Subject: Wheeled humanoid for our manipulation labs

Our institute studies how robots learn two-handed work, and our partner labs need one common machine for their experiments. We want a wheeled humanoid robot with two arms, five-finger hands and a head that sees. We will build 60 a year ourselves.

It takes objects from benches 700 to 1,000 mm high, open underneath up to 550 mm, and from closed shelving up to 1,500 mm. Each wrist's tool face should get 350 mm in from the lowest bench's edge, 100 mm above its top, and 200 mm into the highest shelf. Each arm carries 5 kg at the tool face, besides its hand, and can move its elbow while the hand stays still. Each finger should press with 8 N at its pad.

Our rooms are dry and level, with hollows in the floor up to 10 mm deep. The robot should drive at 1.2 m/s, pass an 800 x 2,000 mm doorway with its arms down, and weigh at most 120 kg for our platform lift. We need three hours between charges, at 48 V, which our chargers and grippers use.

Students work beside it. It must stop before people and stair edges, hold its posture when drive power fails, and let someone free a trapped hand without drive power. No cable may run outside the arms.

Our own grippers fit ISO 9409-1-31.5-4-M5 and plug into a four-pole M8 socket with 48 V and CAN. One person should be able to exchange an arm joint in two hours.

Parts and labour together should stay under 60,000 euros a robot. We are a machine shop of five people, and no single piece may need a tool that costs more than 8,000 euros.

## Design

**From the low bench to the high shelf**

The two reach targets pull the shoulder apart. I take 610 mm from shoulder to tool face (256 + 210 + 144). The shelf stops the base at its front, 335 mm before the shoulder, and the forearm must clear the shelf's edge. A shoulder at 1,323 mm would get the tool face only about 190 mm in, so I put it at 1,343 mm. With the upper arm rising at 38.9°, and forearm and hand in one line at 15.8°, the tool face is 100 mm above the shelf and 256 x cos 38.9° + 354 x cos 15.8° - 335 = 205 mm in; the forearm's 72 mm barrel passes 4 mm over the edge. Fixed there, the shoulder would stand 543 mm above the tool face's place over the low bench. The wrist is only 466 mm from the shoulder, so the hand couldn't lie flat over the bench top. Longer arms would cure that, but every shoulder motor would pay for it.

So the torso rides on a lift: 400 mm of travel, with the shoulder axis between 943 and 1,343 mm. The base stays low, 434 mm at most where it slides under a bench, so the chest can come up to the bench's edge. A telescoping column would pack lower, but the doorway doesn't ask for it, and its sections need overlap and guides. I choose a fixed column, 1,500 mm high, with the torso on its front.

The column's spine is a hollow aluminium extrusion, 166 mm wide. Milled from solid, each would start as 36 kg of bar (166 x 62 x 1,300 mm); an extrusion die saves most of that, if its quote stays under 8,000 euros. The seats for rails and screw supports are milled in one set-up, so that they agree. Two size 20 rails carry four blocks, 182.5 mm apart in height. Both payloads at full reach, plus 50 kg of upper body 0.3 m out, put about 1.2 kN on a pair of blocks; each is rated at 17.8 kN.

A 20 mm thick, 200 mm high tongue joins carriage and torso through a 28 mm slot, which brushes close. A payload held out sideways twists it with 5 x 9.81 x 0.907 = 44 N m, which is only a few MPa.

The lift's 1.27 N m servo on a 10 mm lead gives about 715 N at 90 % efficiency. I allow 60 kg for all that it carries, or 590 N. A ball screw runs back under load, so the servo has a brake.

**Keeping two driven wheels on the floor**

Two driven wheels and four castors turn on the spot with two motors. Omnidirectional wheels would add sideways travel, but also two more motors and drives, against the cost aim. With all six wheels rigid, a hollow would leave a driven wheel hanging. I leave the castors unsprung, so that the body can't rock on its drive wheels, and hang each drive wheel on a sprung arm with 15 mm of travel each way.

Spring and unit weight press each wheel down with about 220 N, changing by 10 N per millimetre. Pulling forward takes some of that load off, since the arms pivot behind the wheels and 55 mm above the floor; braking adds to it. At a friction of 0.6 both wheels pull about 216 N forward; a 120 kg robot needs 180 N for 1.5 m/s². With one wheel in a 10 mm hollow, about 165 N remain, enough for 1.4 m/s². The motors could push 2 x 15 / 0.08 = 375 N, so grip is the limit.

The chassis is 4 mm laser-cut steel with welded box-tube ribs. The battery stands directly on it.

**Fourteen joints in three sizes**

With six axes, a fixed hand leaves the elbow no free movement, so each arm gets seven. Complete bought joints would save labour, but we need 840 a year, and turning is our trade. I build one cartridge design in three sizes round bought strain wave reducers (100:1), crossed roller bearings, frameless motors and brakes.

| Joints | Payload's moment | Rated torque | Motor x 100 | Brake x 100 |
|---|---|---|---|---|
| A1, A2 | 30 N m at 610 mm | 60 N m | 85 N m | 75 N m |
| A3, A4 | 17 N m at 354 mm | 30 N m | 42 N m | 45 N m |
| A5 to A7 | 7 N m at 144 mm | 14 N m | 25 N m | 20 N m |

The rest of each rating is for the weight of arm and hand. The motors reach it if the reducers are at least 72 % efficient. Every brake holds its rated load and slips below the reducer's peak. I leave out torque sensors and work torque out from motor current: cheaper, but less exact.

Housings are turned, with 0.02 mm of play in the pilots that centre the gears. Each cartridge slides into bored links. Keys carry the torque and set the zero; radial screws only retain. At 107 N m, three keys press the large link with 31 MPa.

The links are hollow L shapes. Die-casting tools would break the limit, and milling would waste most of a block, so they are sand-cast in A356 round one core, with 3.5 mm walls and stock for boring. Their covers are sintered nylon, which needs no tool.

**Hands that come off at the wrist**

Tendons from the forearm would cross the tool face and tie the hand to the arm. I put a self-locking screw actuator behind each finger instead. Its 150 N on a 6.4 mm lever gives 0.95 N m with the finger open. A crossed link also turns the tip, by 0.62 of the knuckle's angle there, so the pad's far end moves as if on a lever of 42 + 35.5 x 1.62 = 99.5 mm: 9.6 N before friction. The thumb's swing servo gives 0.8 / 0.060 = 13 N at the thumb's tip. Finger bodies are milled 7075; the tips are sintered nylon with silicone pads.

**Torso, head and covers**

The torso's frame is bolted aluminium plate; each arm root sits on a 12 mm shoulder plate with six M6 screws. Two 4 N m servos pan and tilt the head; a 2.5 kg head with its centre 100 mm off the axis would ask 2.5 N m. The head's shells are sintered nylon. The large covers of base and torso are 3 mm ABS, formed over simple tools, with drafts of 1° on the base, 1.5° on the torso and 4° on the chest shield. One formed hood is cut into the base shell's two halves.

**Wires through turning joints, and stopping**

Power and CAN run from driver board to driver board through an 11 mm bore in each joint. A slack turn on each flange takes up the travel of A1 to A6; A7 has a slip ring. An energy chain follows the lift.

Four safety scanners and four floor sensors open the safety relay, as do stop buttons on both column flanks. Two floor sensors look ahead and two look back, for the base could else reverse over a stair edge. The relay's own sockets are all taken, so the rear pair plugs into an input module on its flank. Stopping from 1.2 m/s at 0.9 m/s² takes 0.8 m, or 0.92 m with 0.1 s of delay; the floor sensors look 1.07 m beyond the castors, and still 1.04 m beyond the rear wheels before these have swung round for reversing. Four buttons on the column's cap release either arm, the wheels or the lift without drive power.

With both loaded arms held straight ahead, that braking would tip the robot. I take 60 kg on the lift, 40 kg below it, and 60 N m from each arm. About the front castors' wheels (40 x 0.26 + 60 x 0.21) x 9.81 - 2 x 60 = 106 N m hold it down, but the sprung drive wheels push up with 2 x 220 x 0.26 = 114 N m. So it leans forward by about a degree, until the springs have eased, and has little left for braking. The base controller therefore keeps it standing while a tool face is more than 300 mm before the shoulders, and the wheel drives' safe-speed function holds it to 0.2 m/s until both arm controllers report theirs within 50 mm.

At 300 mm each arm asks 30 N m, and the centre of mass lies 169 mm behind the castors' wheels and about 0.97 m up. Tipping then takes 15 mm of lift, of which the springs' 2 x 145 N over 15 mm give 4 mm; even a dead stop from 0.2 m/s gives only 0.2² / (2 x 9.81) = 2 mm. At 50 mm, 216 N m hold the robot down. Braking presses the drive wheels down by a further 55 / 150 of its force, so the rear castors stay on the floor up to (216 - 114) / (100 x (0.97 + 0.26 x 55 / 150)) = 0.96 m/s².

**Building and opening it**

Wheel units, column and cartridges are built on the bench. The column goes on the chassis, then skirt and shells, torso frame, arms from shoulder to wrist, hands and head. For service, the base shell's front half slides off forward and frees the battery. To exchange a joint, one opens the link covers, unplugs the harness and takes out the radial screws. At A1 the torso's shell hides screws, so there one first opens the chest and unbolts the arm's root.

**Check against the brief**

- Low bench: met, √(610² - 143²) - 159 = 434 mm in, with 10 mm between chest and edge. High shelf: met, but only just, 205 mm in with the base's front against the shelf; how far the loaded arm and column sag into the forearm's 4 mm of room has to be worked out.
- 5 kg an arm: to be tested. At A2 it leaves 30 N m for arm and hand, and I expect that to be nearly used up. If the summed weights ask more, A1 and A2 need a larger size. Held level in the fingers, 130 mm further out, the load is about 4 kg.
- Free elbow: met. Finger force: to be tested, since friction comes off the 9.6 N.
- Speed: the wheels could do 1.5 m/s, but the braking isn't shown even for 1.2 m/s with the arms down: its 0.9 m/s² lies 6 % under the limit of 0.96 m/s², on guessed masses, which must be settled first. Hollows: met at 10 mm for the drive wheels; at the full 15 mm of drop only 70 N stay on a wheel. To be tested with a castor in a hollow, where the body can tip a little.
- Doorway: met, 686 mm over the shoulders with the lift up and the arms down, and 1,751 mm high.
- Mass: to be tested. I estimate 90 kg; it may come out near 103 kg.
- Three hours: to be tested. The 960 Wh battery allows 320 W. Computer, switch, arm brakes, upper cameras and scanners take about 183 W. The arm and base controllers add 35 W, so lights, drive logic and every motor share 102 W; a day's load has to be worked out, and the battery must grow if that asks more.
- 48 V, tool face (four M5 on 31.5 mm) and M8 socket: met. The socket lies in the middle of the face, so each gripper must leave room there for its plug; I have yet to ask the labs whether theirs do. No cable outside the arms: met.
- Stopping for people: to be tested, once the scanners' fields are set for each speed, since their full 2 m would stop the base short of every shelf. Stair edges: to be tested, ahead and in reverse; missed when it turns beside one, since its castors swing from 197 to 346 mm out sideways, where no sensor looks, so the flanks need floor sensors too. Holding posture: met by the arms' brakes, as tabled, and self-locking hands; the lift's brake must hold 590 x 0.01 / (2π) = 0.94 N m and the head's 2.5 N m, and neither has its torque specified yet. Release: met for the wheels while the battery or a hand charger feeds it; not shown for a hand under an arm, which sinks too: lifting it takes up to 60 / 0.61 = 98 N at the tool face, plus the drag of reducers and shorted motors, still to be worked out; missed for a hand under the torso, which sinks when the lift is released and must be lifted off; missed for a hand caught in the fingers, whose screws lock themselves.
- Joint exchange in two hours: to be tested.
- Cost and tooling: not costed; before release, quotes must show the 60,000 euros a robot and the 8,000 euros for each die, pattern and form. Shared cartridges, current-based torque, two driven wheels, sand patterns and sintered parts serve them.

Some weak spots stay open. With the tool faces up to 300 mm before the shoulders the base only creeps, at 0.2 m/s, and with them further out it stands. With both loaded arms straight ahead it leans forward by about a degree, and a 10 mm hollow under both front castors would bring it close to tipping, so ballast must go to the back: front castors further forward would swing out before the base and cost reach into the shelf. All seven joints of an arm at full load and speed would draw about 23 A through a 15 A fuse, so the controller must limit that to 2 s. The cartridges have 0.04 mm of play in their seats, less than ordinary milling scatter, so each bore needs gauging. The cut edges of the column's sheet covers and foot need breaking by hand.

**To be done next**

None of these is in the model below yet, and all hold up its release.

1. Lead the lift's screw up to a crank socket in the column's cap, and let the release button open the lift's brake only with the crank in: 590 x 0.01 / (2π x 0.9) = 1.04 N m winds the torso up. A switch in the socket, in line with the stop buttons, must keep the drives off meanwhile, or the servo could whirl the crank round. The shaft's way up has to be worked out, since the two middle release buttons leave only 8 mm between their contacts, and so has the switch's seat.
2. Give each hand a release that opens its fingers by hand, without any power. It has to be worked out how a self-locking screw can be uncoupled under load in a finger 15 mm wide.
3. Add floor sensors on both flanks, which must see a stair edge before a castor swings over it. Their places and their inputs at the safety relay have to be worked out.
4. Put ballast at the back of the chassis. How much it takes has to be worked out once the robot's own masses are settled.

design.py (build123d, millimetres) builds the pieces and their assembly, and ends with product, the parts list, where each made piece names the folder of its shop programs. Part 1 of 6:

FILE: design.py
"""Wheeled dual-arm humanoid: differential base, lift column, torso, two seven-axis arms with five-finger hands, and a head."""

import functools
import math
from bisect import bisect
from collections import defaultdict
from dataclasses import dataclass
from itertools import accumulate

from build123d import *


# ---------------------------------------------------------------- arm sizes


@dataclass(frozen=True)
class Joint:
    """One size of joint cartridge. Along its axis z runs from the output flange's face back to the driver board"""
    name: str
    barrel: float  # the link's outer diameter round it
    half: float  # a bending barrel's length from its middle to the top of a cover
    edge: float  # radius of the cover's edge
    front: float  # from a bending barrel's middle to the flange's face
    flange: float  # output flange's thickness
    floor: float  # and its thickness under the output bearing's spigot
    z_seam: float  # face of the link that holds the housing
    z_radial: float  # the housing's radial screws
    key: float  # length of the keys in flange and housing
    key_angles: tuple
    loop: float  # radius at which the harness's slack turn is held on the flange
    roller: tuple  # crossed roller bearing: spigot, race, outer diameter, the spigot's bolt circle
    screw: float  # eight on each face of its inner ring; their friction carries 1.3 times the peak torque
    gear: int  # strain wave size: pitch diameter in tenths of an inch
    spline: tuple  # circular spline: outer diameter, bolt circle, width
    cup: tuple  # flexspline: length, boss diameter, bolt circle
    bolts: int  # screws in the bearing's outer ring, in the circular spline and in the motor housing
    motor: tuple  # stator's outer and inner diameter, rotor's bore, stack, end winding
    motor_nm: float
    brake: tuple  # length, N m: it holds the rated load, and slips under the reducer's peak
    rated: float  # N m at the output, within the reducer's mean torque
    peak: float
    speed: float  # degrees a second
    grams: tuple  # roller bearing, reducer, motor, brake

    bore = property(lambda j: j.barrel - 8)  # the link's bore that takes it
    gear_room = property(lambda j: j.spline[0] + PILOT_PLAY)
    throat = property(lambda j: math.floor(2.54 * j.gear + 3))  # round the cup
    case_pcd = property(lambda j: j.bore - 6)
    z_roller = property(lambda j: j.flange + 0.5)
    z_cup = property(lambda j: j.floor + ROLLER_INNER)
    z_shoulder = property(lambda j: j.floor + ROLLER_W)
    z_skirt = property(lambda j: j.z_shoulder - PILOT - 0.5)
    z_plate = property(lambda j: j.z_cup + j.cup[0])
    z_spline = property(lambda j: j.z_plate - j.spline[2])
    z_motor = property(lambda j: j.z_plate + MOTOR_PLATE)
    z_stack = property(lambda j: j.z_motor + 1 + j.motor[4])
    z_wall = property(lambda j: j.z_stack + j.motor[3] + j.motor[4] + 1)
    z_brake = property(lambda j: j.z_wall + MOTOR_WALL)
    z_rings = property(lambda j: j.z_brake + j.brake[0])
    z_board = property(lambda j: j.z_rings + ENCODER_SPACER)
    length = property(lambda j: j.z_board + PCB)


RATIO = 100  # with the rigid ring held and the cup as output, which turns against the motor
ROLLER_W, ROLLER_INNER, ROLLER_SCREWS, CUP_PILOT, CUP_BOSS = 16.5, 12, 8, 15, 3  # the output bearing's width, and its inner ring's
PILOT, PILOT_PLAY, GEAR_WALL = 1.5, 0.02, 3  # bearing, rigid ring, plate and motor housing each sit in a turned pilot
MOTOR_PLATE, MOTOR_WALL, BRAKE_D, BRAKE_PCD = 3.5, 3.5, 54, 48
BOARD_D, BOARD_HOLE, BOARD_SPACER, ENCODER_SPACER, PCB = 55, 15, 6, 5, 1.6
SHAFT_BORE, WAVE_SEAT, BRAKE_SEAT, SHAFT_FLAT, TUBE_D, TUBE_BORE = 13, 16, 22, 0.5, 12, 11  # flats drive wave generator and brake
BALLS = {6701: (12, 18, 4, 13.8), 6703: (17, 23, 4, 18.8), 6705: (25, 32, 4, 27.3), 6000: (10, 26, 8, 15.1)}  # bore, outside, width, inner ring's outside
TUBE_BALL, FRONT_BALL, BACK_BALL, SEAL_W, BALL_LIP = 6701, 6703, 6705, 3, 0.8  # the back bearing holds the motor shaft, the front one slides
HUB_COLLAR, SEAT_SHORT = (27, 0.5), 0.2  # the brake hub's collar bears on the back bearing's inner ring, whose seat ends short of its face
MOTOR_RING, OUTPUT_RING, READER_GAP = (43, 30, 18.37), (29, 11.24), 1.5  # encoder rings: outside, (inside,) radius of the reader
KEY_W, KEY_H, KEY_DEPTH, KEY_CORNER = 6, 4, 2.5, 1.5  # DIN 6885 low keys with square ends, in slots that are open at one end at least
LEAD_R, LEAD_ANGLE, BRAKE_LEAD_ANGLE, LEAD_HOLE = 23.5, 270, 240, 4  # way of the motor's leads through wall and brake
COLLAR, SEAM_GAP = 1.5, 0.6  # the housing's collar shows as the ring seam between two links
RADIAL_ANGLES = (90, 150, 210, 270)  # screws of a bending barrel, from the link's long side
ROLL_ANGLES = (30, 90, 210, 270)  # screws of a roll barrel
WIRE_R, WIRE_ANGLES, WIRE_PITCH, WIRE_HOLE = 24.4, (28, 180), 6, 2.15  # the power wires into and out of a driver board
PLUG_IN, PLUG_OUT, PLUG_H, BUS_H = 18, -14, 3, 2.2  # mouths of the driver board's two bus plugs on its x; height of a plug, and of the bus's lead
TOOL_LEAD_ANGLE, GROMMET_D, GROMMET_L, SLIP_RING = 148, 16.6, 7, (8.5, 16)  # a driver board's fused outlet; the grommet in its hole; A7's slip ring
CORE_D, CORE_BEND, BUNDLE_BEND = 2.1, 6.5, 7.7  # the arm's harness is loose PTFE cores: two of 1.5 mm2 with XT30 plugs, and a twist of four of 0.14 mm2 with a Pico-Lock plug
LOOP_H, HOLDER_ANGLE, HOLDER_BORE, HOLDER_TAB = 7, -60, 4.6, (7, 1.5)  # its slack turn over a flange; the holder at that turn's end: bore, reach and thickness of its tab
BUSH_SLIT, HOLDER_MOUTH = 0.3, 1.5  # glide bush and holder spring open for one core at a time, and so go on behind the plugs
LARGE = Joint("Large", 92, 64, 18, 46, 7, 4.5, 24, 38.5, 18, (0, 120, 240), 32, (46, 52, 70, 36), 5, 20, (70, 62, 7.5), (29, 35, 25), 12, (60, 43, 33, 16, 4), 0.85, (12, 0.75), 60, 107, 180, (280, 240, 270, 125))
MEDIUM = Joint("Medium", 80, 60, 17, 43, 7, 4.5, 24, 37.5, 16, (0, 135, 225), 26, (39, 44, 62, 30), 4, 17, (60, 54, 6.5), (26.5, 31, 23), 8, (50, 35, 26, 14, 3.5), 0.42, (10, 0.45), 30, 70, 225, (220, 150, 160, 100))
SMALL = Joint("Small", 72, 54, 16, 38, 6.5, 3.5, 21, 34, 14, (0, 180), 19, (32, 36, 55, 26), 3, 14, (50, 44, 6), (23.5, 27, 21), 8, (50, 35, 26, 8, 3.5), 0.25, (8, 0.2), 14, 36, 225, (170, 90, 100, 80))
JOINTS = (LARGE, LARGE, MEDIUM, MEDIUM, SMALL, SMALL, SMALL)
RANGES = (178, 130, 178, 135, 178, 128, 360)  # degrees to each side of the stretched arm
SHOULDER = (297, -50, 1343)  # where A1 and A2 meet
UPPER_ARM, FOREARM, WRIST = 256, 210, 144
POSE = {"right": (-12, 80, 24, -7, 81, 97, 55), "left": (34, -80, 0, 16, 163, 97, -152)}


@dataclass(frozen=True)
class Link:
    """An L-shaped link: half a bending barrel on z, a bracket under a cover at +z, and a roll barrel on x."""
    number: int
    bend: Joint
    roll: Joint
    holds_bend: bool  # the bending barrel takes a cartridge's housing; else its flange
    holds_roll: bool
    flange_x: float  # the roll cartridge's flange face
    under: float  # height of the bracket's underside
    nose: tuple  # roll barrel: where it starts, its radius there, where it is full, its edge's radius and its end's crown; the end stands 8 or more over the wires' holes in a board
    tail: tuple  # bracket: centre and radius of its round end
    slope: tuple  # where the cover begins to fall, and where it has come down to the roll barrel
    screw_x: float  # the cover's two screws
    rings: tuple = ()  # ring seams round the roll barrel, from its mouth
    board_room: float = 0  # milled round the roll cartridge's board, where the cast wall comes close to it

    seat = property(lambda k: k.bend.front + 3.5)  # the cover's seat
    z_mouth = property(lambda k: k.bend.z_seam - k.bend.front if k.holds_bend else k.bend.front - k.bend.z_seam + COLLAR + SEAM_GAP)
    x_mouth = property(lambda k: k.flange_x - k.roll.z_seam if k.holds_roll else k.flange_x + k.roll.z_seam - COLLAR - SEAM_GAP)


LINK_WALL, BOSS_D, BOSS_L, SEAT_SHOULDER, BORING_STOCK = 3.5, 10, 12, 3, 1.5
FOLD_GAP = (3, 2)  # between two folded links: at the bracket, and at the seat
ROOT_X, ROOT_FLANGE_D, ROOT_FLANGE, ROOT_PCD = 88, 120, 8, 106  # the arm's root on the shoulder plate
TOOL_PCD, TOOL_RECESS, TOOL_DOWEL = 31.5, 20, 5  # ISO 9409-1-31.5-4-M5
HAND_CABLE, WRIST_SOCKET = 3, 8  # four cores of 0.25 mm2; M8 socket in the tool flange
A1_X, A3_X, A5_X, A7_X = 100, 160, 135, 138  # the roll cartridges' flange faces, from the bending axis before them (A1: after it)
LINKS = (
    Link(1, LARGE, LARGE, True, False, A1_X, 0, (77, 45, 92, 16, 2), (66, 35), (64, 108), 64),
    Link(2, LARGE, MEDIUM, False, True, A3_X, 27, (57, 37, 100, 16, 1), (76, 31), (68, 116), 62),
    Link(3, MEDIUM, MEDIUM, True, False, UPPER_ARM - A3_X, 20, (72, 38, 92, 16, 2), (66, 30), (64, 108), 58),
    Link(4, MEDIUM, SMALL, False, True, A5_X, 24, (45, 35, 84, 11, 1), (62, 27), (54, 100), 54),
    Link(5, SMALL, SMALL, False, False, FOREARM - A5_X, 22, (55, 34, 72, 16, 2), (50, 26), (48, 86), 46),
    Link(6, SMALL, SMALL, True, True, A7_X, -6, (43, 31, 98, 16, 2), (50, 27), (46, 88), 45, (20,), BOARD_D + 3),
)

# ---------------------------------------------------------------- hand sizes: z along the hand from the tool face, y out of the palm

ADAPTER_D, ADAPTER_TOP_D, ADAPTER_L, ADAPTER_BORE, ADAPTER_FLOOR = 68, 65, 42, 54, 5
ADAPTER_HOLE = 17  # it passes over the hand's plug, which is screwed on first
PLUG_L, PLUG_NECK_D, DOWEL_DEPTH = 10, 44, 3.5  # the wrist plug and the flange's dowel in the adapter
PLATE_Y, PLATE_Z = (-14, -8), ADAPTER_L + 2  # the palm plate's faces and its foot
FINGERS = (("index", 30, 156), ("middle", 10, 160), ("ring", -10, 156), ("little", -30, 148))  # toward the thumb, knuckle's z
KNUCKLE_Y, FINGER_W, SEGMENT_W, SEGMENT_R, FIRST_L, TIP_L = 0, 15, 9, 5, 42, 40
PIN_D, CRANK, CRANK_ANGLE, FINGER_RANGE = 2, 9, 45, 90  # the crank's angle from the open finger
LINK_BASE, LINK_TIP = (5.5, 135), (6, -135)  # the coupling link's pins: radius and angle at the knuckle and at the middle joint
LINK_T, LINK_W = 1.2, 5
PIN_BONDED, PIN_LOOSE = PIN_D + 0.1, PIN_D + 0.35  # pin holes in the sintered thumb tip
THUMB_TIP_W = SEGMENT_W - 0.6  # its sintered and painted root, in the thumb's channel
FORK_L, FORK_SLOT, TIP_SPIGOT = 13, 8, 6  # the metal root of a fingertip
PAD = (7, 15, 1)  # rubber pad of a tip: width, length, thickness
ACTUATOR_L, ACTUATOR_CASE, ACTUATOR_LUG, ROD_D = 58, 37, 4, 4  # eye to eye when open; the case's front and the lug's reach from the rear eye
ACTUATOR_W, ACTUATOR_Y, ACTUATOR_LEAD_Z = 11, (-14, 4.5), 9  # the case holds a 10 mm motor beside its lead screw
THUMB_AXIS, THUMB_LEAN, THUMB_TIP_L, THUMB_SWING, THUMB_RANGE = (27, 15, 82), 24, 35, 110, 60
THUMB_SERVO, THUMB_SHAFT, THUMB_AXLE = (14, 19, 5.5), (8, 10), (6, 5.5, 2.5)  # width, length, front; its hollow shaft; the axle's diameter, its length in that shaft, its flats
YOKE_W, YOKE_Z, YOKE_CHEEK, YOKE_BACK, YOKE_PITCH, THUMB_BUSH_D = 16, (0.3, 16.7), 4, 11, 9, 8  # the thumb swings in two bushes, and the servo only turns it
HUB_REACH, HUB_PLAY, THUMB_BACK = 7, 0.2, -9.5
PALM_WALL, PALM_SPLIT, BUTTON_D, BUTTON_AT, BUTTON_DISH = 2, -6, 31, (6, 141), 56
PALM_CREASE = ((-50, 75), (50, 97), 0.6)  # across the palm, up to the thumb's root: two points, depth
PALM = ((43, 26, -26, 26, 2), (52, 30, -25, 28, 2.2), (66, 41, -23, 30, 3), (82, 45, -21, 28, 3.6), (102, 46, -20, 21, 5), (130, 45.5, -20, 19, 5), (150, 44.5, -19, 18, 5), (166, 43, -17, 17, 5))  # z, half width, back, front, fullness
PALM_BOARD, FINGER_PLUG_PITCH, THUMB_PLUG_Z = ((-28, 16), (57, 85)), 7.2, 1  # toward the thumb, z; its side plugs from its middle
HAND_POSE = {"right": (3, 88, 0), "left": (48, 66, 10)}  # fingers' curl, thumb's swing and curl

# ---------------------------------------------------------------- base sizes: x and y from its middle, z from the floor

BASE_W, BASE_L, BASE_FRONT, BASE_SIDE = 312, 375, 226, 280  # halves of the width, the length, the front face and a side face
DRAFT, SHELL_WALL, SHELL_EDGE, SHELL_CREASE = 1, 3, 7, 6
SHELL_Z, CREASE_Z, CREASE_LEAN, DECK_Z = 262, 358, 7, 400  # the shell's lower edge is square, not drawn in
DECK_FALL = ((40, DECK_Z), (BASE_L, 375))  # y, z
HUMP_SIDE = ((226, DECK_Z), (160, 466))  # x, z
HUMP_STEPS = (((-372, 396), (-270, 434)), ((-40, 434), (10, 466)))  # y, z of both front slopes
HUMP_BACK = ((240, 466), (330, 378))
SKIRT_Z, SKIRT_OUT, WAIST_IN, WAIST_Z, SKIRT_TOP, SKIRT_RIM = 175, 2, 16, (222, 243), 265, 47
STRIP_Z, STRIP_H, STRIP_T, STRIP_END = 350, 10, 2, 10  # light strip
SIDE_LIGHT_Z, SIDE_LIGHT_L = 254, 500  # a strip in the waist on each side
DECK_PLUGS = ((262, -195, 12), (281, -175, 6))  # x, y and size of two plugged holes in the deck
WINDOW_Z, WINDOW, WINDOW_BEZEL, WINDOW_DOT = 204, (66, 26), (92, 34), (53, 13)
CHASSIS_Z, CHASSIS_TOP, CHASSIS_IN = 178, 182, 9
RIB, RIB_X, RIB_L, CROSS_RIB_Y = (20, 40, 1.5), 140, 640, (15, 255)  # box tube: width, height, wall
POST_L, POST_X, POST_Y, END_POSTS = 80, 279, (-170, 95, 145, 250), (80, 342)
SHELL_SEAM, SHELL_GAP = 120, 0.5  # the shell's front half slides off forward, and frees battery, fuse and computer
CASTOR_AT, CASTOR_BLOCK, CASTOR_Z, CASTOR_PITCH = (197, 285), (100, 80), 128, 60
CASTOR_DRAINS, CASTOR_DRAIN_Z, CASTOR_SEAM = (-1, 19), 170, (3, 1)  # two small holes in a front castor's block, inward from its middle; width and depth of the seam between them
CASTOR_WALL, CASTOR_POCKETS = 4, ((92, 42), (46, 72))
CASTOR_D, CASTOR_TRAIL, CASTOR_WHEEL = 115, 25, (8, 48)
WHEEL_D, WHEEL_X, MOTOR_D, MOTOR_X, MOTOR_PCD, MOTOR_FLANGE_D = 160, (147, 197), 60, 15, 72, 84  # drive wheels
# The body stands on four castors. A spring presses each drive wheel down with 220 N, 10 N more for each mm, whatever the arms hold; it follows the floor 15 mm up or down
SWING_X, SWING_T, SWING, PIVOT, PIVOT_D, BUSH_D, BUSH_FLANGE = 109, 24.6, 5.7, (150, 55), 16, 20, (26, 1.5)
PIVOT_BLOCK_W, PIVOT_BLOCK_BRIDGE, PIVOT_BLOCK_HOLES, CLEVIS_W = 49.6, 16, (10, 18), 10.2  # the fork that holds arm and damper; the arm's slot for the damper
DAMPER_EYES, DAMPER_EYE_D, DAMPER_PIN, DAMPER_D, DAMPER_Z = ((25, 135), (150, 148)), 16, 8, 20, (19, 72)  # y, z on the arm and in the fork; its body, from the first eye
WHEEL_SPRING, SPRING_Z = (4, 30, 5.5, 61, 50), 40  # wire, outside, active coils, free and fitted length: 27 N/mm, 297 N; its seat on the damper
NOSE_W, NOSE_Y, NOSE_Z, SKID_X, SKID_Z = 128, (-205, -105), 64, (85, 127), 55
NOSE_CAMERA, NOSE_CAMERA_Z = (114, 35, 22), 110
CORNER_SENSOR, CORNER_SENSOR_H, CORNER_SENSOR_PITCH, ANTENNA = 60, 86, 76, (290, -262, 124)  # a laser scanner, which looks out under the skirt
CORNER_SENSORS = ((-262, -213, 0), (262, 213, 0), (0, 310, 90))  # x, y, turn
CLIFF_SENSOR, CLIFF_Y, CLIFF_PITCH, WINDOW_BARREL = (20, 172, 12), -350, 32, (21, 36, 16)  # its nose's width and lower edge, its height; the front scanner's two barrels: size, length, x
BATTERY, BATTERY_Y, STRAP_W, STRAP_T = (240, 190, 180), -200, 45, 2
FAN, FAN_AT, FAN_PITCH, MOTOR_LEAD = 60, (70, -40), 50, (22, -55)
BAY_X, UNIT_L, UNIT_PITCH = 211, 76, 88  # the two bays of electrical units
UNITS = (  # name, sold as, width, height, grams, columns and rows of sockets, places as (side, y)
    ("Computer", "embedded graphics computer, 64 GB, 1 TB, radio, 12 V 60 W", 110, 110, 1500, (3, 1), ((-1, -120),)),
    ("Network switch", "gigabit switch, 8 ports, two with power over Ethernet, 12 V 20 W", 36, 95, 250, (5, 2), ((-1, -40),)),
    ("Servo drive", "servo drive 48 V, 15 A, 40 A peak, CANopen, safe torque off, safe speed, brake output", 35, 100, 350, (5, 1), ((-1, 5), (1, -90), (1, 50))),
    ("Arm controller", "arm controller, CAN FD and Ethernet, 24 V 10 W", 35, 90, 250, (4, 1), ((-1, 50), (1, -45))),
    ("Converter 12 V", "DC converter 48 V to 12 V, 200 W", 40, 85, 400, (3, 1), ((-1, 98),)),
    ("Converter 24 V", "DC converter 48 V to 24 V, 200 W", 40, 85, 400, (4, 2), ((1, 2),)),
    ("Base controller", "mobile robot controller with inertial unit, light and sound outputs, 24 V 15 W", 45, 100, 450, (4, 3), ((-1, 155),)),
    ("Brake chopper", "brake chopper with resistor, on at 58 V, 1.5 ohm, 2 kW for 1 s, 50 W", 35, 60, 300, (1, 1), ((-1, 215),)),
    ("Fuse holder", "fuse holder with 60 A fuse, 58 V", 30, 40, 90, (2, 1), ((1, -205),)),
    ("Contactor", "two DC contactors in series with precharge, and a charging relay, 80 A, coils 24 V", 50, 70, 500, (4, 2), ((1, -148),)),
    ("Safety relay", "configurable safety relay, ten inputs of two channels, outputs that open at once and after 1.5 s, 24 V", 45, 100, 260, (6, 3), ((1, 125),)),
    ("Safety inputs", "input module on the safety relay's flank, four inputs of two channels, 24 V", 20, 100, 100, (2, 1), ((1, 158),)),
)
DISTRIBUTION, DISTRIBUTION_Y, DISTRIBUTION_PLUG = (190, 100, 2), -47, 11  # the distribution board, over the fans; its plugs' height
DISTRIBUTION_SOCKETS = {  # from its middle
    "rail": (82, -3), "return": (64, -3), "battery": (72, -38), "contactors": (82, -21),
    "left wheel": (76, 38), "lift": (60, 38), "trunk power": (44, 38), "chopper": (28, 38), "right wheel": (12, 38),
    "dock": (56, -40), "charger": (42, -40), "24 V": (28, -40), "12 V": (14, -40),
    "trunk data": (-48, 0), "chest": (-76, 22), "tower": (-76, -22), "safety": (-14, 38), "release": (-34, 38), "body bus": (-54, 38), "left bus": (-36, -38), "right bus": (-54, -38)}
POWER_OUTLETS, FUSE_ROWS = ("left wheel", "lift", "trunk power", "chopper", "right wheel"), (16, -22)  # the outlets of the switched rail; y of their fuses, and of the unswitched rail's
DATA_JACKS, FUSE_PEG, JACK_PEGS = ("chest", "tower"), 2.4, (3.45, -1.77, 5.72)  # holes for the pegs of a fuse holder and of an RJ45 jack: size, x and y from its middle
PANEL_Z, PANEL_HOLE, REAR_PANEL_X, CHARGER_X = 320, 22.3, 120, 180  # main switch, rear camera and reset; the charger's socket

# ---------------------------------------------------------------- column sizes

COLUMN_W, COLUMN_Y, COLUMN_TOP, COLUMN_CHAMFER, COVER_T, CAP_T = 95, (40, 200), 1500, 12, 2, 3
FOOT_COVER_Z, FOOT_WAIST, FOOT_WAIST_Z, FOOT_FLARE = 620, 88, (480, 517), 101
FOOT_CHAMFER, RUN_OUT = 6, 22  # the column's chamfers run out on two horns of the foot cover
DECK_OPENING, FOOT_LIP = (COLUMN_W + 3, (COLUMN_Y[0] - 2, COLUMN_Y[1] + 2)), 3
SLOT_W, SLOT_Z = 28, (576, 1330)  # the torso stops 49 over the slot's end, and only brushes lie between, so that no finger is caught
GRILLE, GRILLE_PITCH, GRILLE_HOLE, GRILLE_Z = (20, 8), 5.2, 3, 504
SPINE_W, SPINE_Y, TROUGH_W, WEB_Y, SPINE_WALL, RAIL_WALL, LUMP = 83, (118.5, 178), 34, (151, 157), 3, 8, 14
RAIL_FACE, RAIL_PAD, BLOCK_FACE, SEAT_RUN_OUT = 118, (42, 67, 116), 152, 7  # seats, milled in one set-up; the rails' extruded pad: from x, to x, y
FOOT, FOOT_Y, FOOT_T = (240, 200), 135, 15
COVER_SEAM, COVER_SCREW_Y, COVER_SCREW_Z = 148, (126, 171), (660, 1060, 1440)
LIFT, RAIL_X, RAIL_Z, RAIL_PITCH, RAIL_H, RAIL_BLOCK, RAIL_BLOCK_HOLES = 400, 56, (634, 1294), 60, 30, (44, 77.5), (32, 36)  # rail size 20
SCREW_Y, SCREW_Z, SCREW_LEAD, NUT_Z, NUT_PCD, NUT_ANGLES = 112, (610, 1110), 10, 1050, 38, (0, 45, 135, 180, 225, 315)  # ball screw 16 x 10
BLOCK_W, SERVO_Z, SERVO_L, SERVO_PCD, SERVO_PILOT = 60, 522, 150, 70, 50  # bearing blocks and the 60 mm servo
CARRIAGE_T, CARRIAGE_Z, TONGUE_W, TONGUE_Z, GROOVE = 15, (1035, 1285), 20, (1050, 1250), 2
TRUNKS, TRUNK_X, TRUNK_Z = ((9, 54.5, -6), (8, 63.5, 6)), 73.5, 1285  # power and data cable: diameter, y in the column, height in the torso's inlet
TRUNK_HOLE, TRUNK_BUSH = 32, 22  # the hole passes their plugs
CHAIN_Y, CHAIN_H, CHAIN_WINDOW, CHAIN_END, CHAIN_Z = (46.5, 71.5), 17, (11, 19), 30, 1350  # energy chain; z of its loop's middle with the lift at the top
STOP_AT, RELEASE_X, RELEASE_Y = (100, 1400), (-57, -19, 19, 57), 96  # a stop button on each flank; brake release of right arm, wheels, lift and left arm on the cap
TRUNK_CLAMP_Z, TRUNK_BRACKET_T, TRUNK_BRACKET_PITCH = (720, 1000), 2, 18

# ---------------------------------------------------------------- torso and head sizes, with the lift at its top

TORSO_Y, TORSO_EDGE, TORSO_WALL, TORSO_DRAFT, TORSO_CORNER, BODY_GAP = (-140, 33), 12, 3, 1.5, 45, 0.2
TORSO = ((127, 1468), (181, 1291), (123, 1025))  # half width, z
SHIELD = ((131, 1468), (185, 1291), (70, 1058))
SHIELD_FRONT, SHIELD_RIDGE, SHIELD_CHIN, SHIELD_DRAFT, SHIELD_EDGE, SHIELD_WALL = -196, 7, (1125, 12), 4, 16, 3
SHIELD_CREASES = ((120, 1210), (62, 1058))  # x, z: from the chin's tip, a crease runs up and one down on each side
CATCH_W, CATCH_X, CATCH_Z, SHIELD_SCREW_X, SHIELD_SCREW_Y = 54, 16, 1049, 85, -150
CHEST_CAMERA, CHEST_CAMERA_Z, LENS_PITCH, LIGHT_BAR, LIGHT_BAR_Z = (132, 73), 1221, 97, (10, 55), 1301
BACK_Y, FRONT_Y, FRAME_Z, PLATE_T, TOP_T = (18, 30), (-126, -120), (1270, 1415), 12, 8  # the torso's frame
POWER_BOARD, POWER_BOARD_Z, POWER_PLUG_Y, ARM_PLUGS = (100, 70), 1320, -107, ((40, 14), (45, 1))  # an arm's power and bus plugs from its middle
HEAD_AT, HEAD_SIZE, HEAD_FULL, HEAD_WALL = (0, -100, 1549), (119, 69.5, 88), (3.3, 2.9), 2.5  # half width, height and depth; fullness from the front and from the side
FACE_SEAM, EAR_D, EAR_X, EYE, EYE_PITCH = 42, 54, 120, (19, 53), 97
NECK_SERVO, NECK_OUTPUT, NECK_PCD, NECK_BORE, NECK_T, NECK_W, NECK_COLLAR = (56, 36), (36, 4), (48, 28), 14, 5, 40, 6
PAN, TILT = 90, 20
PLUG_HOLE, TOWER_FAN, TOWER_FAN_Z = 14, (40, 6, 32), 80  # a lead's hole that passes its plug; the tower's fan: size, depth, pitch
TOWER_W, TOWER_R, TOWER_Z, TOWER_CAP, TOWER_WALL = 76, 12, (1620, 1751), 8, 4
BEACON_D, BEACON_RING, BEACON_Z, PANE_OFF, PANE_H, PANE_X, PANE_FRAME = 38, 52, 1682, 24, 30, (14, 18), 2.5

# ---------------------------------------------------------------- features, screws and the lists that the assembly fills

PITCH = {2: 0.4, 2.5: 0.45, 3: 0.5, 4: 0.7, 5: 0.8, 6: 1.0, 8: 1.25, 10: 1.5, 12: 1.75}
CLEAR = {2: 2.4, 2.5: 2.9, 3: 3.4, 4: 4.5, 5: 5.5, 6: 6.6, 8: 9}
HEAD = {2: 3.8, 2.5: 4.5, 3: 5.5, 4: 7, 5: 8.5, 6: 10, 8: 13}
COUNTERBORE = {2: 4.5, 2.5: 5, 3: 6, 4: 8, 5: 10, 6: 11, 8: 15}
LOW = (Align.CENTER, Align.CENTER, Align.MIN)
X, Y, Z = Vector(1, 0, 0), Vector(0, 1, 0), Vector(0, 0, 1)
FEATURES, _features = {}, []


@dataclass(frozen=True)
class Drilling:
    """Holes of one kind. Each place's z points out of the work."""
    places: tuple
    d: float
    depth: float
    kind: str  # plain, tapped, reamed or flat
    blind: bool
    sink: float  # countersink's diameter
    counterbore: tuple  # diameter, depth


@dataclass(frozen=True)
class Turning:
    """A half section of (diameter, z)."""
    points: tuple


@dataclass(frozen=True)
class Folding:
    """A bent sheet: the corners of its middle line in a plane, and its width from that plane."""
    plane: Plane
    corners: tuple
    width: float
    thickness: float
    radius: float


def features(part, kind):
    return [f for f in FEATURES[id(part)] if isinstance(f, kind)]


def piece(make):
    """Builds a piece once, and keeps the list of its holes, turned sections and bends."""
    @functools.cache
    @functools.wraps(make)
    def built(*size):
        _features.append([])
        part = make(*size)
        FEATURES[id(part)] = _features.pop()
        return part
    return built


def drill(places, d, depth, kind="plain", blind=False, sink=0, counterbore=(0, 0)):
    """A blind tapped hole is drilled three pitches deeper than its thread; blind holes end in the drill's point."""
    r, above = d / 2, 2 if sink or counterbore[0] else 0
    mouth = [(sink / 2 + above, above), (r, r - sink / 2)] if sink else [(counterbore[0] / 2, above), (counterbore[0] / 2, -counterbore[1]), (r, -counterbore[1])] if counterbore[0] else [(r, 0)]
    core, floor = ((d - PITCH[d]) / 2, depth + 3 * PITCH[d]) if kind == "tapped" and blind else (r, depth)
    tip = [(core, -depth), (core, -floor)] if core < r else []
    outline = [(0, mouth[0][1]), *mouth, (r, -depth), *tip, (0, -floor - (0.6 * core if blind and kind != "flat" else 0))]
    cutter = Solid.revolve(Face(Wire.make_polygon([(u, 0, v) for u, v in outline])), 360, Axis.Z)
    add([cutter.moved(place) for place in places], mode=Mode.SUBTRACT)
    _features[-1].append(Drilling(tuple(places), d, depth, kind, blind, sink, counterbore))


def insert_holes(places, d, depth):
    drill(places, d + 1, depth, "flat", blind=True)


def tap(places, d, depth, blind=True):
    drill(places, d, depth, "tapped", blind)


def clear(places, d, depth, head=None):
    """Clearance for a screw; head is "sunk" or a counterbore's depth."""
    drill(places, CLEAR[d], depth, sink=2.24 * d if head == "sunk" else 0, counterbore=(COUNTERBORE[d], head) if head and head != "sunk" else (0, 0))


def on(way, *points):
    """Places at points of a face that looks that way."""
    return [Plane(origin=p, z_dir=way).location for p in points]


def circle_of(pcd, angles, z, way=Z):
    angles = [360 * i / angles for i in range(angles)] if isinstance(angles, int) else angles
    return on(way, *[(pcd / 2 * math.cos(math.radians(a)), pcd / 2 * math.sin(math.radians(a)), z) for a in angles])


def radial(d, angles, z):
    return [Rot(0, 0, a) * Pos(d / 2, 0, z) * Rot(0, 90, 0) for a in angles]


def sunk(places, depth):
    return [p * Pos(0, 0, -depth) for p in places]


def outline(plane, *points, radius=0):
    """A closed sketch through corners; a third number rounds that corner."""
    with BuildSketch(plane) as sketch:
        flat = [p[:2] for p in points]
        Polygon(*(flat if sum(a[0] * b[1] - b[0] * a[1] for a, b in zip(flat, flat[1:] + flat[:1])) > 0 else flat[::-1]), align=None)
        for p in points:
            if r := p[2] if len(p) > 2 else radius:
                fillet(sketch.vertices().sort_by_distance((p[0], p[1], 0))[0], r)
    return sketch.sketch


def turned(*points, mode=Mode.ADD):
    """Revolves a half section of (diameter, z) about z."""
    revolve(outline(Plane.XZ, *[(d / 2, z) for d, z in points]), Axis.Z, mode=mode)
    _features[-1].append(Turning(points))


def sleeve(outer, inner, z0, z1, mode=Mode.ADD):
    turned((inner, z0), (outer, z0), (outer, z1), (inner, z1), mode=mode)


def block(x, y, z, radius=0, along=Axis.Z, mode=Mode.ADD):
    """A box between two x, two y and two z; one number is a width about zero. radius rounds the edges along an axis."""
    spans = [sorted(s) if isinstance(s, tuple) else (-s / 2, s / 2) for s in (x, y, z)]
    box = Solid.make_box(*(b - a for a, b in spans), Plane(tuple(a for a, _ in spans)))
    add(box.fillet(radius, box.edges().filter_by(along)) if radius else box, mode=mode)


def square_to(axis, at):
    """The plane square to "x", "y" or "z"; points in it are (y, z), (x, z) or (x, y)."""
    return {"x": Plane.YZ.offset(at), "y": Plane.XZ.offset(-at), "z": Plane.XY.offset(at)}[axis]


def prism(axis, span, *points, radius=0, mode=Mode.ADD):
    extrude(outline(square_to(axis, span[0]), *points, radius=radius), amount=span[1] - span[0], dir={"x": X, "y": Y, "z": Z}[axis], mode=mode)


def both_sides(*half):
    """An outline from its right half."""
    return [*half, *[(-p[0], *p[1:]) for p in half[::-1] if p[0]]]


def four(x, y):
    return [(u, v) for u in (-x, x) for v in (-y, y)]


def folded(axis, span, thickness, *corners):
    """A sheet bent at the corners of its middle line, with an inside radius of its thickness."""
    ways = [(Vector(b) - Vector(a)).normalized() for a, b in zip(corners, corners[1:])]
    sides = {1: [], -1: []}
    for corner_at, before, after in zip(corners, [ways[0], *ways], [*ways, ways[-1]]):
        mitre, turn = Z.cross(before + after) / (1 + before.dot(after)), before.cross(after).Z
        for side, points in sides.items():
            points.append((*tuple(Vector(corner_at) + mitre * side * thickness / 2)[:2], 0 if abs(turn) < 1e-9 else thickness if turn * side > 0 else 2 * thickness))
    prism(axis, span, *sides[1], *sides[-1][::-1])
    _features[-1].append(Folding(square_to(axis, span[axis == "y"]), corners, span[1] - span[0], thickness, thickness))


def slope(axis, a, b):
    """The facet through two points of a view along "x" or "y"; the body lies to the right of the way from a to b."""
    plane = square_to(axis, 0)
    return plane.from_local_coords(a), (plane.x_dir * (a[1] - b[1]) + plane.y_dir * (b[0] - a[0])).normalized()


def mirrored(*facets):
    return [*facets, *[(Vector(-at.X, at.Y, at.Z), Vector(-out.X, out.Y, out.Z)) for at, out in facets]]


def faceted(bodies, radius, wall=0, crease=0):
    """Bodies within facets of (point, outward direction), joined and with their edges and creases rounded; with a wall, the room inside."""
    cores = []
    for facets in bodies:
        core = Solid.make_box(2000, 2000, 2000, Plane((-1000, -1000, 0)))
        for at, out in facets:
            core = core.split(Plane(origin=Vector(at) - out * radius, z_dir=out), keep=Keep.BOTTOM)
        cores.append(core)
    body, normals = functools.reduce(Solid.fuse, cores).clean().solid().offset_3d([], radius - wall, kind=Kind.ARC), defaultdict(list)
    for face in body.faces() if crease else ():
        for edge in face.edges():
            normals[edge].append(face.normal_at(edge @ 0.5))
    return body.fillet(crease + wall, [edge for edge, pair in normals.items() if pair[0].dot(pair[-1]) < 0.9995]) if crease else body


def rod(d, start, end, mode=Mode.ADD):
    add(Solid.make_cylinder(d / 2, (Vector(end) - Vector(start)).length, Plane(origin=start, z_dir=Vector(end) - Vector(start))), mode=mode)


@piece
def make_ring(outer, inner, z0, z1):
    with BuildPart() as ring:
        sleeve(outer, inner, z0, z1)
    return ring.part


@piece
def make_screw(standard, d, length):
    """Socket screws after ISO 4762 (cap), ISO 10642 (countersunk) and ISO 7380 (button)."""
    head = {"ISO4762": [(d, 0), (HEAD[d], 0), (HEAD[d], 0.9 * d), (HEAD[d] - 0.2 * d, d), (0, d)], "ISO10642": [(d, -0.62 * d), (2.24 * d, 0), (0, 0)],
            "ISO7380": [(d, 0), (1.9 * d, 0), (1.7 * d, 0.22 * d), (0.8 * d, 0.55 * d), (0, 0.55 * d)]}[standard]
    with BuildPart() as screw:
        turned((0, -length), (d, -length), *head)
        with BuildSketch(Plane.XY.offset(head[-1][1])):
            RegularPolygon(0.33 * d, 6, major_radius=False)
        extrude(amount=-0.4 * d, mode=Mode.SUBTRACT)
    return screw.part


PIECES, SHAPES, PLACES, BODIES = {}, {}, defaultdict(list), defaultdict(list)
JOINS, JOINT_LIST, COUPLES, LOOPS, STOPS, SPRINGS, DRIVES, TOOLS, CABLES, ORDER, WHEELS, BRUSHES = ([] for _ in range(12))
SCREW_NAMES = {"ISO4762": "Cap screw", "ISO10642": "Countersunk screw", "ISO7380": "Button screw"}
ALUMINIUM, HARD_ALUMINIUM, NYLON = "aluminium 6061-T6", "aluminium 7075-T6", "PA12"
STEEL, SHEET_ALUMINIUM = "mild steel S235", "aluminium 5052-H32"
WHITE, BLACK, GREY, CYAN = "#e9e8ee paint", "#1d1e22 paint", "#454652 paint", "#6ffbf0 plastic"


def made(name, shape, material, finish, **more):
    SHAPES[name], PIECES[name] = shape, {"folder": name.lower().replace(" ", "_"), "material": material, "finish": finish, **more}
    return name


def bought(name, shape, sold_as, material=None, finish=None, grams=None, **more):
    threads = [{"male": False, "d": h.d, "pitch": PITCH[h.d], "from": xyz(p.position), "to": xyz((p * Pos(0, 0, -h.depth)).position)} for h in features(shape, Drilling) if h.kind == "tapped" for p in h.places]
    entry = {"bought": sold_as, "material": material, "finish": finish, "grams": grams, **more, "threads": threads + more.get("threads", [])}
    SHAPES[name], PIECES[name] = shape, {key: value for key, value in entry.items() if value}
    return name


def xyz(vector, digits=5):
    return [round(v, digits) for v in vector]


def point(frame, *local):
    return xyz((frame * Pos(*local)).position)


def direction(frame, way):
    return xyz((Location((0, 0, 0), frame.orientation) * Pos(way)).position, 14)


def copy(name, place, body):
    PLACES[name].append(place)
    BODIES[body].append(f"{name}-{len(PLACES[name])}")
    return BODIES[body][-1]


def step(steps, copies, way=None, travel=40):
    steps.append({"put": list(copies), **({"from": xyz(way), "travel": travel} if way is not None else {})})


def put(steps, name, frame, body, way=None, travel=40, join=None):
    """Places one copy, as the next step; way is in its frame; join is (other copy, how)."""
    new = copy(name, frame, body)
    step(steps, [new], way and direction(frame, way), travel)
    if join:
        JOINS.append([new, *join])
    return new


def group(steps, name, inner, way, travel):
    steps.append({"group": name, "steps": inner})
    step(steps, ["@" + name], way, travel)


def inserts(steps, frame, places, body, holder, d, length):
    name = bought(f"Insert M{d}x{length}", make_ring(d + 1, d, -length, 0), f"INSERT M{d}x{length}")
    for place in places:
        put(steps, name, frame * place, body, Z, length + 2, (holder, "press"))


def fasten(steps, frame, places, body, d, length, standard="ISO4762", deep=0):
    """Screws at places, one step for each way that they come from; deep is how far their heads are sunk. Cap screws are 12.9, the others 10.9; in metal all get threadlocker."""
    name = bought(f"{SCREW_NAMES[standard]} M{d}x{length}", make_screw(standard, d, length), f"{standard} M{d}x{length}", finish="zinc steel" if standard == "ISO10642" else "blackened steel")
    ways = defaultdict(list)
    for place in places:
        ways[tuple(round(v, 4) + 0 for v in direction(frame * place, Z))].append(copy(name, frame * place, body))
    for way, screws in ways.items():
        step(steps, screws, way, length + deep + 6)
    return [s for screws in ways.values() for s in screws]


@piece
def make_cable_bush(hole, bore, panel):
    with BuildPart() as bush:
        turned((bore, -panel), (hole + 0.6, -panel), (hole + 0.6, 0), (hole + 4, 0), (hole + 4, 1.5), (bore, 1.5))
    return bush.part


def cable_bush(steps, place, body, holder, hole, bore, panel):
    """Guards a cable from a hole's edge; slit, so that it goes on behind the plug."""
    name = bought(f"Cable bush {hole}x{bore}", make_cable_bush(hole, bore, panel), f"slit rubber cable bush for a {hole} mm hole, bore {bore}, {panel} long", "rubber NBR", "black rubber", 1)
    put(steps, name, place, body, Z, panel + 3, (holder, "press"))


def board_spacers(steps, places, body, way, travel):
    name = bought("Board spacer", make_ring(5, 2.7, 0, BOARD_SPACER), f"aluminium round spacer M2.5 x {BOARD_SPACER}, plain, outside 5", "aluminium", "aluminium", 0.2)
    step(steps, [copy(name, p, body) for p in places], way, travel)


def joint(name, kind, base, moves, frame, axis=Z, span=None, **more):
    JOINT_LIST.append({"name": name, "type": kind, "on": base, "moves": moves, "at": xyz(frame.position, 10), "axis": direction(frame, axis), **({"range": list(span)} if span else {}), **more})


def run(body, frame, corners, radius):
    """Points of a cable's way along straight runs with round corners."""
    corners, marks = [Vector(c) for c in corners], []
    ways = [(b - a).normalized() for a, b in zip(corners, corners[1:])]
    for c, before, after in zip(corners[1:], ways, ways[1:]):
        back = radius * math.tan(math.radians(before.get_angle(after)) / 2)
        marks += [(c - before * back, before), (c + after * back, after)]
    marks = [(corners[0], ways[0]), *marks, (corners[-1], ways[-1])]
    return [[body, point(frame, *p), direction(frame, w)] for i, (p, w) in enumerate(marks) if i == 0 or (p - marks[i - 1][0]).length > 0.3]


def backward(marks):
    return [[body, p, [-v for v in w]] for body, p, w in marks[::-1]]


def cable(d, *runs, finish="black rubber"):
    CABLES.append({"d": d, "finish": finish, "through": [mark for marks in runs for mark in marks]})


def copies(name):
    return [Compound([SHAPES[name]]).locate(place) for place in PLACES[name]]


# ---------------------------------------------------------------- joint cartridge

BRAKE_ANGLES = (90, 210, 330)
RADIAL_THREADS = sorted({*RADIAL_ANGLES, *ROLL_ANGLES})  # of housing and flange


def between(count):
    """Angles half a pitch from those of an even ring of screws."""
    return [360 * (i + 0.5) / count for i in range(count)]


def flange_screws(j):
    return circle_of(j.roller[3], ROLLER_SCREWS, 0, -Z)


def cup_screws(j):
    return circle_of(j.cup[2], between(ROLLER_SCREWS), j.z_cup + CUP_BOSS)


def ring_screws(j):
    return circle_of(j.spline[1], j.bolts, j.z_shoulder + GEAR_WALL)


def spline_screws(j):
    return circle_of(j.spline[1], j.bolts, j.z_motor)


def case_screws(j):
    return circle_of(j.case_pcd, between(j.bolts), j.z_motor + 2)


def board_screws(j):
    return circle_of(BRAKE_PCD, BRAKE_ANGLES, j.length)


def key_places(j, housing):
    """The middles of the keys' floors, in the housing's or the flange's seat; their x lies along the cartridge."""
    z = j.z_seam + KEY_CORNER + j.key / 2 if housing else j.z_skirt / 2
    return [Rot(0, 0, a) * Plane(origin=(j.bore / 2 - KEY_DEPTH, 0, z), x_dir=Z, z_dir=X).location for a in j.key_angles]


def key_slot_span(j, housing):
    """A housing's slots end at its collar; a flange's run through."""
    return j.z_seam if housing else -KEY_W / 2, (j.z_plate - PILOT if housing else j.z_skirt) + KEY_W / 2


def key_slots(j, housing):
    z0, z1 = key_slot_span(j, housing)
    slot = Solid.make_box(KEY_H, KEY_W, z1 - z0, Plane((j.bore / 2 - KEY_DEPTH, -KEY_W / 2, z0)))
    add([Rot(0, 0, a) * slot.fillet(KEY_CORNER, slot.edges().filter_by(Axis.X)) for a in j.key_angles], mode=Mode.SUBTRACT)


def holder_place(j):
    """On the flange's face; the harness leaves along its x."""
    return Rot(0, 0, HOLDER_ANGLE) * Plane(origin=(j.loop, 0, 0), x_dir=Y, z_dir=-Z).location


def holder_screw(j, height):
    return holder_place(j) * Pos(-HOLDER_TAB[0], 0, height)


@piece
def make_key(length):
    with BuildPart() as key:
        block(length, KEY_W, (0, KEY_H))
    return key.part


@piece
def make_gear_housing(j):
    """Centres the output bearing at its front and the reducer's rigid ring at its back."""
    nose, seat, collar, recess, front, end = j.bore - 1, j.bore - 0.04, j.barrel - 1, j.roller[2] + PILOT_PLAY, j.z_shoulder - PILOT, j.z_plate - PILOT
    with BuildPart() as housing:
        turned((recess + 0.6, front), (nose, front), (nose, j.z_seam - COLLAR), (collar, j.z_seam - COLLAR), (collar, j.z_seam), (seat, j.z_seam), (seat, end - 0.5), (seat - 1, end), (j.gear_room + 0.6, end), (j.gear_room, end - 0.3),
               (j.gear_room, j.z_shoulder + GEAR_WALL), (j.throat, j.z_shoulder + GEAR_WALL), (j.throat, j.z_shoulder), (recess, j.z_shoulder), (recess, front + 0.3))
        clear(ring_screws(j), 3, GEAR_WALL)
        tap(sunk(case_screws(j), j.z_motor + 2 - end), 2.5, 6)
        tap(radial(j.bore, RADIAL_THREADS, j.z_radial), 3, (j.bore - j.spline[0]) / 2 + 0.5, blind=False)
        key_slots(j, True)
    return housing.part


@piece
def make_output_flange(j):
    """Its skirt reaches back over the bearing, and takes the next link's tilting moment."""
    seat, skirt, recess = j.bore - 0.04, j.roller[2] + 1, j.roller[0] + PILOT_PLAY
    with BuildPart() as flange:
        turned((TUBE_BORE + 1, 0), (seat - 1, 0), (seat, 0.5), (seat, j.z_skirt), (skirt, j.z_skirt), (skirt, j.flange), (recess + 0.6, j.flange), (recess, j.flange - 0.3), (recess, j.floor), (TUBE_BORE, j.floor), (TUBE_BORE, 0.5))
        clear(flange_screws(j), j.screw, j.floor, "sunk")
        tap(radial(j.bore, RADIAL_THREADS, j.flange / 2), 3, 7.5)
        tap([holder_screw(j, 0)], 3, j.flange, blind=False)
        key_slots(j, False)
    return flange.part


@piece
def make_roller_outer_ring(j):
    _, race, outside, _ = j.roller
    with BuildPart() as ring:
        turned((race + 0.1, j.z_roller), (outside, j.z_roller), (outside, j.z_shoulder), (j.throat, j.z_shoulder), (j.throat, j.z_cup - 0.4), (race + 0.1, j.z_cup - 0.4))
        tap(sunk(ring_screws(j), GEAR_WALL), 3, 6)
    return ring.part


@piece
def make_roller_inner_ring(j):
    """Has a spigot for the flange on one face, and one for the reducer's cup on the other."""
    spigot, race, _, _ = j.roller
    with BuildPart() as ring:
        turned((TUBE_D, j.floor), (spigot, j.floor), (spigot, j.z_roller), (race - 0.1, j.z_roller), (race - 0.1, j.z_cup - 0.5), (j.cup[1], j.z_cup - 0.5), (j.cup[1], j.z_cup), (CUP_PILOT, j.z_cup),
               (CUP_PILOT, j.z_cup + CUP_BOSS - 0.5), (TUBE_D, j.z_cup + CUP_BOSS - 0.5))
        tap(sunk(flange_screws(j), j.floor) + sunk(cup_screws(j), CUP_BOSS), j.screw, 8)
    return ring.part


def plate_spigot(j):
    return j.spline[0] + 1


def front_ball_z(j):
    return j.z_plate + SEAL_W + 0.2


def back_ball_z(j):
    return j.z_brake - BALL_LIP - BALLS[BACK_BALL][2]


def brake_seat_z(j):
    return j.z_brake - BALL_LIP - SEAT_SHORT

def tube_ball_z(j):
    return j.z_rings - 0.5 - BALLS[TUBE_BALL][2]


@piece
def make_motor_plate(j):
    """Shuts the greased gear off from motor and brake; it centres on the rigid ring, and holds the shaft's seal and front bearing."""
    (_, outside, width, _), front, spigot, hub = BALLS[FRONT_BALL], j.z_plate - PILOT, plate_spigot(j) - PILOT_PLAY, j.motor[1] - 1
    seat, end = outside + PILOT_PLAY, front_ball_z(j) + width
    with BuildPart() as plate:
        turned((seat + 0.6, j.z_plate), (j.gear_room, j.z_plate), (j.gear_room, front + 0.3), (j.gear_room + 0.6, front), (j.bore - 1, front), (j.bore - 1, j.z_motor - 1), (spigot, j.z_motor - 1), (spigot, j.z_motor),
               (hub, j.z_motor), (hub, end), (seat + 0.6, end), (seat, end - 0.3), (seat, j.z_plate + 0.3))
        clear(spline_screws(j), 3, MOTOR_PLATE, "sunk")
        clear(sunk(case_screws(j), 3), 2.5, MOTOR_PLATE - 1 + PILOT)
    return plate.part


@piece
def make_motor_housing(j):
    stator, front, shoulder, recess, seat = j.motor[0], j.z_motor - 1, j.z_stack + j.motor[3], plate_spigot(j), BALLS[BACK_BALL][1] + PILOT_PLAY
    with BuildPart() as housing:
        turned((recess + 0.6, front), (j.bore - 1, front), (j.bore - 1, front + 3), (stator + 3, front + 3), (stator + 3, j.z_brake - 0.3), (stator + 2.4, j.z_brake), (seat - 2, j.z_brake), (seat - 2, j.z_brake - BALL_LIP),
               (seat, j.z_brake - BALL_LIP), (seat, j.z_wall + 0.3), (seat + 0.6, j.z_wall), (stator - 2, j.z_wall), (stator - 2, shoulder), (stator, shoulder), (stator, j.z_motor + 0.4), (stator + 0.6, j.z_motor + 0.1),
               (recess, j.z_motor + 0.1), (recess, front + 0.3))
        clear(case_screws(j), 2.5, 3)
        tap(circle_of(BRAKE_PCD, BRAKE_ANGLES, j.z_brake), 2.5, MOTOR_WALL + 0.5, blind=stator - 2 < BRAKE_PCD + 2.5)
        drill(circle_of(2 * LEAD_R, [LEAD_ANGLE], j.z_brake), LEAD_HOLE, MOTOR_WALL + 2, "flat", blind=True)
    return housing.part


def shaft_flats(j):
    """From each end of the motor shaft, with its diameter there: under the wave generator, and under the brake's hub."""
    return (WAVE_SEAT, (j.z_spline - 6, j.z_plate - 0.5)), (BRAKE_SEAT, (brake_seat_z(j), j.z_rings + 6))


def flat_in_bore(d, z):
    block(8, (d / 2 - SHAFT_FLAT + 0.02, d / 2 + 0.4), z)


@piece
def make_motor_shaft(j):
    """Hard anodised, for the seal runs on it."""
    front, wave, end, shoulder, rotor = j.z_spline - 2, j.z_plate - 0.5, j.z_rings + 1.5, j.z_stack + j.motor[3], j.motor[2] - 0.03
    (near, _, width, _), far, tube = BALLS[FRONT_BALL], BALLS[BACK_BALL][0], BALLS[TUBE_BALL][1] + PILOT_PLAY
    with BuildPart() as shaft:
        turned((SHAFT_BORE, front), (WAVE_SEAT - 0.6, front), (WAVE_SEAT, front + 0.3), (WAVE_SEAT, wave), (near - 0.4, wave), (near + 0.01, wave + 0.4), (near + 0.01, front_ball_z(j) + width), (near + 1.6, front_ball_z(j) + width),
               (near + 1.6, j.z_stack), (rotor - 0.6, j.z_stack), (rotor, j.z_stack + 0.3), (rotor, shoulder), (rotor + 2, shoulder), (rotor + 2, shoulder + 1.5), (far + 2, shoulder + 1.5), (far + 2, back_ball_z(j)),
               (far + 0.01, back_ball_z(j)), (far + 0.01, brake_seat_z(j) - 0.3), (far - 0.6, brake_seat_z(j)), (BRAKE_SEAT, brake_seat_z(j)), (BRAKE_SEAT, end - 0.3), (BRAKE_SEAT - 0.6, end), (tube + 0.6, end), (tube, end - 0.3),
               (tube, tube_ball_z(j) - 0.5), (SHAFT_BORE, tube_ball_z(j) - 0.5))
        for d, z in shaft_flats(j):
            block(d, (d / 2 - SHAFT_FLAT, d), z, mode=Mode.SUBTRACT)
    return shaft.part


@piece
def make_cable_tube(j):
    """Ground; pressed into the output bearing, and held at its far end by a sealed bearing in the motor shaft."""
    with BuildPart() as tube:
        sleeve(TUBE_D + 0.01, TUBE_BORE, j.floor, j.z_board - READER_GAP)
    return tube.part


@piece
def make_circular_spline(j):
    with BuildPart() as ring:
        sleeve(j.spline[0], 2.54 * j.gear + 0.1, j.z_spline, j.z_plate)  # its fine teeth are drawn as a smooth face
        tap(sunk(spline_screws(j), MOTOR_PLATE), 3, j.spline[2], blind=False)
    return ring.part


@piece
def make_flexspline(j):
    d, rim, boss, z, bore = 2.54 * j.gear - 0.2, j.z_plate - 0.5, j.cup[1], j.z_cup, CUP_PILOT + PILOT_PLAY
    with BuildPart() as cup:
        turned((d - 1.2, rim), (d, rim), (d, z + 2), (d - 3, z + 0.5), (boss, z + 0.5), (boss, z), (bore, z), (bore, z + CUP_BOSS), (boss, z + CUP_BOSS), (boss, z + 1.1), (d - 3.4, z + 1.1), (d - 1.2, z + 2.2))
        clear(cup_screws(j), j.screw, CUP_BOSS)
    return cup.part


@piece
def make_wave_generator(j):
    d, front, back, bore, hub = 2.54 * j.gear - 1.6, j.z_spline, j.z_plate - 0.8, WAVE_SEAT + PILOT_PLAY, WAVE_SEAT + 4
    with BuildPart() as plug:
        turned((bore, front - 2), (hub, front - 2), (hub, front), (d, front), (d, back), (d - 3, back), (d - 3, back - 1), (d - 8, back - 1), (d - 8, back), (hub, back), (hub, back + 0.3), (bore, back + 0.3))
        flat_in_bore(WAVE_SEAT, (front - 2, back + 0.3))
    return plug.part


@piece
def make_stator(j):
    outer, inner, _, stack, ends = j.motor
    z0, z1 = j.z_stack, j.z_stack + stack
    with BuildPart() as stator:
        turned((inner, z0), (inner + 1.5, z0), (inner + 1.5, z0 - ends), (outer - 4, z0 - ends), (outer - 4, z0), (outer - 0.05, z0), (outer - 0.05, z1), (outer - 4, z1), (outer - 4, z1 + ends), (inner + 1.5, z1 + ends), (inner + 1.5, z1), (inner, z1))
    return stator.part


BRAKE_HUB, BRAKE_DISC, RING_HUB = BRAKE_SEAT + 3, 40, 3  # the motor ring's hub reaches into the brake, and stops on its hub


@piece
def make_brake_body(length):
    bore = BRAKE_HUB + 1
    with BuildPart() as body:
        turned((bore, 0), (BRAKE_D, 0), (BRAKE_D, length), (bore, length), (bore, 2.9), (BRAKE_DISC + 1, 2.9), (BRAKE_DISC + 1, 1.1), (bore, 1.1))
        clear(circle_of(BRAKE_PCD, BRAKE_ANGLES, length), 2.5, length)
        drill(circle_of(2 * LEAD_R, [LEAD_ANGLE], length), LEAD_HOLE, length)
    return body.part


@piece
def make_brake_disc(length):
    """Its hub holds the motor shaft against the wave generator's pull into the cup."""
    bore, end, collar, neck = BRAKE_SEAT + 0.05, length - RING_HUB, HUB_COLLAR[0], HUB_COLLAR[1] - BALL_LIP
    with BuildPart() as disc:
        turned((bore, -BALL_LIP), (collar, -BALL_LIP), (collar, neck), (BRAKE_HUB, neck), (BRAKE_HUB, 1.2), (BRAKE_DISC, 1.2), (BRAKE_DISC, 2.8), (BRAKE_HUB, 2.8), (BRAKE_HUB, end), (bore, end))
        flat_in_bore(BRAKE_SEAT, (0, end))
    return disc.part


@piece
def make_motor_encoder_ring():
    (outside, inside, _), bore, top = MOTOR_RING, BRAKE_SEAT + 0.03, ENCODER_SPACER - READER_GAP
    with BuildPart() as ring:
        turned((bore, -RING_HUB), (BRAKE_HUB, -RING_HUB), (BRAKE_HUB, 0.5), (outside, 0.5), (outside, top), (inside, top), (inside, 1.5), (bore, 1.5))
    return ring.part


@piece
def make_output_encoder_ring():
    """Its hub stops on the tube's bearing."""
    bore, hub, top = TUBE_D + 0.05, BALLS[TUBE_BALL][3], ENCODER_SPACER - READER_GAP
    with BuildPart() as ring:
        turned((bore, -0.5), (hub, -0.5), (hub, 2), (OUTPUT_RING[0], 2), (OUTPUT_RING[0], top), (bore, top))
    return ring.part


@piece
def make_driver_board():
    with BuildPart() as board:
        sleeve(BOARD_D, BOARD_HOLE, 0, PCB)
        drill(circle_of(BRAKE_PCD, BRAKE_ANGLES, PCB), 2.7, PCB)
        with Locations([Rot(0, 0, a) * Pos(WIRE_R, side * WIRE_PITCH / 2) for a in WIRE_ANGLES for side in (-1, 1)]):
            Hole(WIRE_HOLE / 2)
    return board.part


@piece
def make_cable_grommet(bore):
    """In the driver board's hole. It grips what goes into the turning tube, and its sleeve keeps that off the tube's rim."""
    hole, sleeve_d, under = BOARD_HOLE + 0.4, TUBE_BORE - 1.4, -PCB - 0.5
    with BuildPart() as grommet:
        turned((13, 1), (GROMMET_D, 1), (GROMMET_D, 0), (hole, 0), (hole, under), (sleeve_d, under), (sleeve_d, -GROMMET_L), (bore, -GROMMET_L), (bore, -GROMMET_L / 2), (max(bore, 7), -1.2))
    return grommet.part


@piece
def make_glide_bush():
    """In the flange's hole; the harness turns freely in it."""
    outside = TUBE_BORE + 0.1
    with BuildPart() as bush:
        turned((8, LARGE.floor), (outside - 0.4, LARGE.floor), (outside, SMALL.floor - 0.5), (outside, 0), (14, 0), (14, -1), (10, -1), (8, 0.5))
        block(BUSH_SLIT, (0, outside), (-1, LARGE.floor), mode=Mode.SUBTRACT)
    return bush.part


@piece
def make_cable_holder():
    (reach, tab), width = HOLDER_TAB, HOLDER_BORE + 2.4
    with BuildPart() as holder:
        block((-reach - width / 2, 2.5), width, (0, tab), 2)
        prism("x", (-2.5, 2.5), *both_sides((width / 2, 0), (width / 2, LOOP_H + width / 2, 3)))
        drill(across(2.5, (0, LOOP_H)), HOLDER_BORE, 5)
        block(5, HOLDER_MOUTH, (LOOP_H, LOOP_H + width), mode=Mode.SUBTRACT)
        clear(on(Z, (-reach, 0, tab)), 3, tab)
    return holder.part
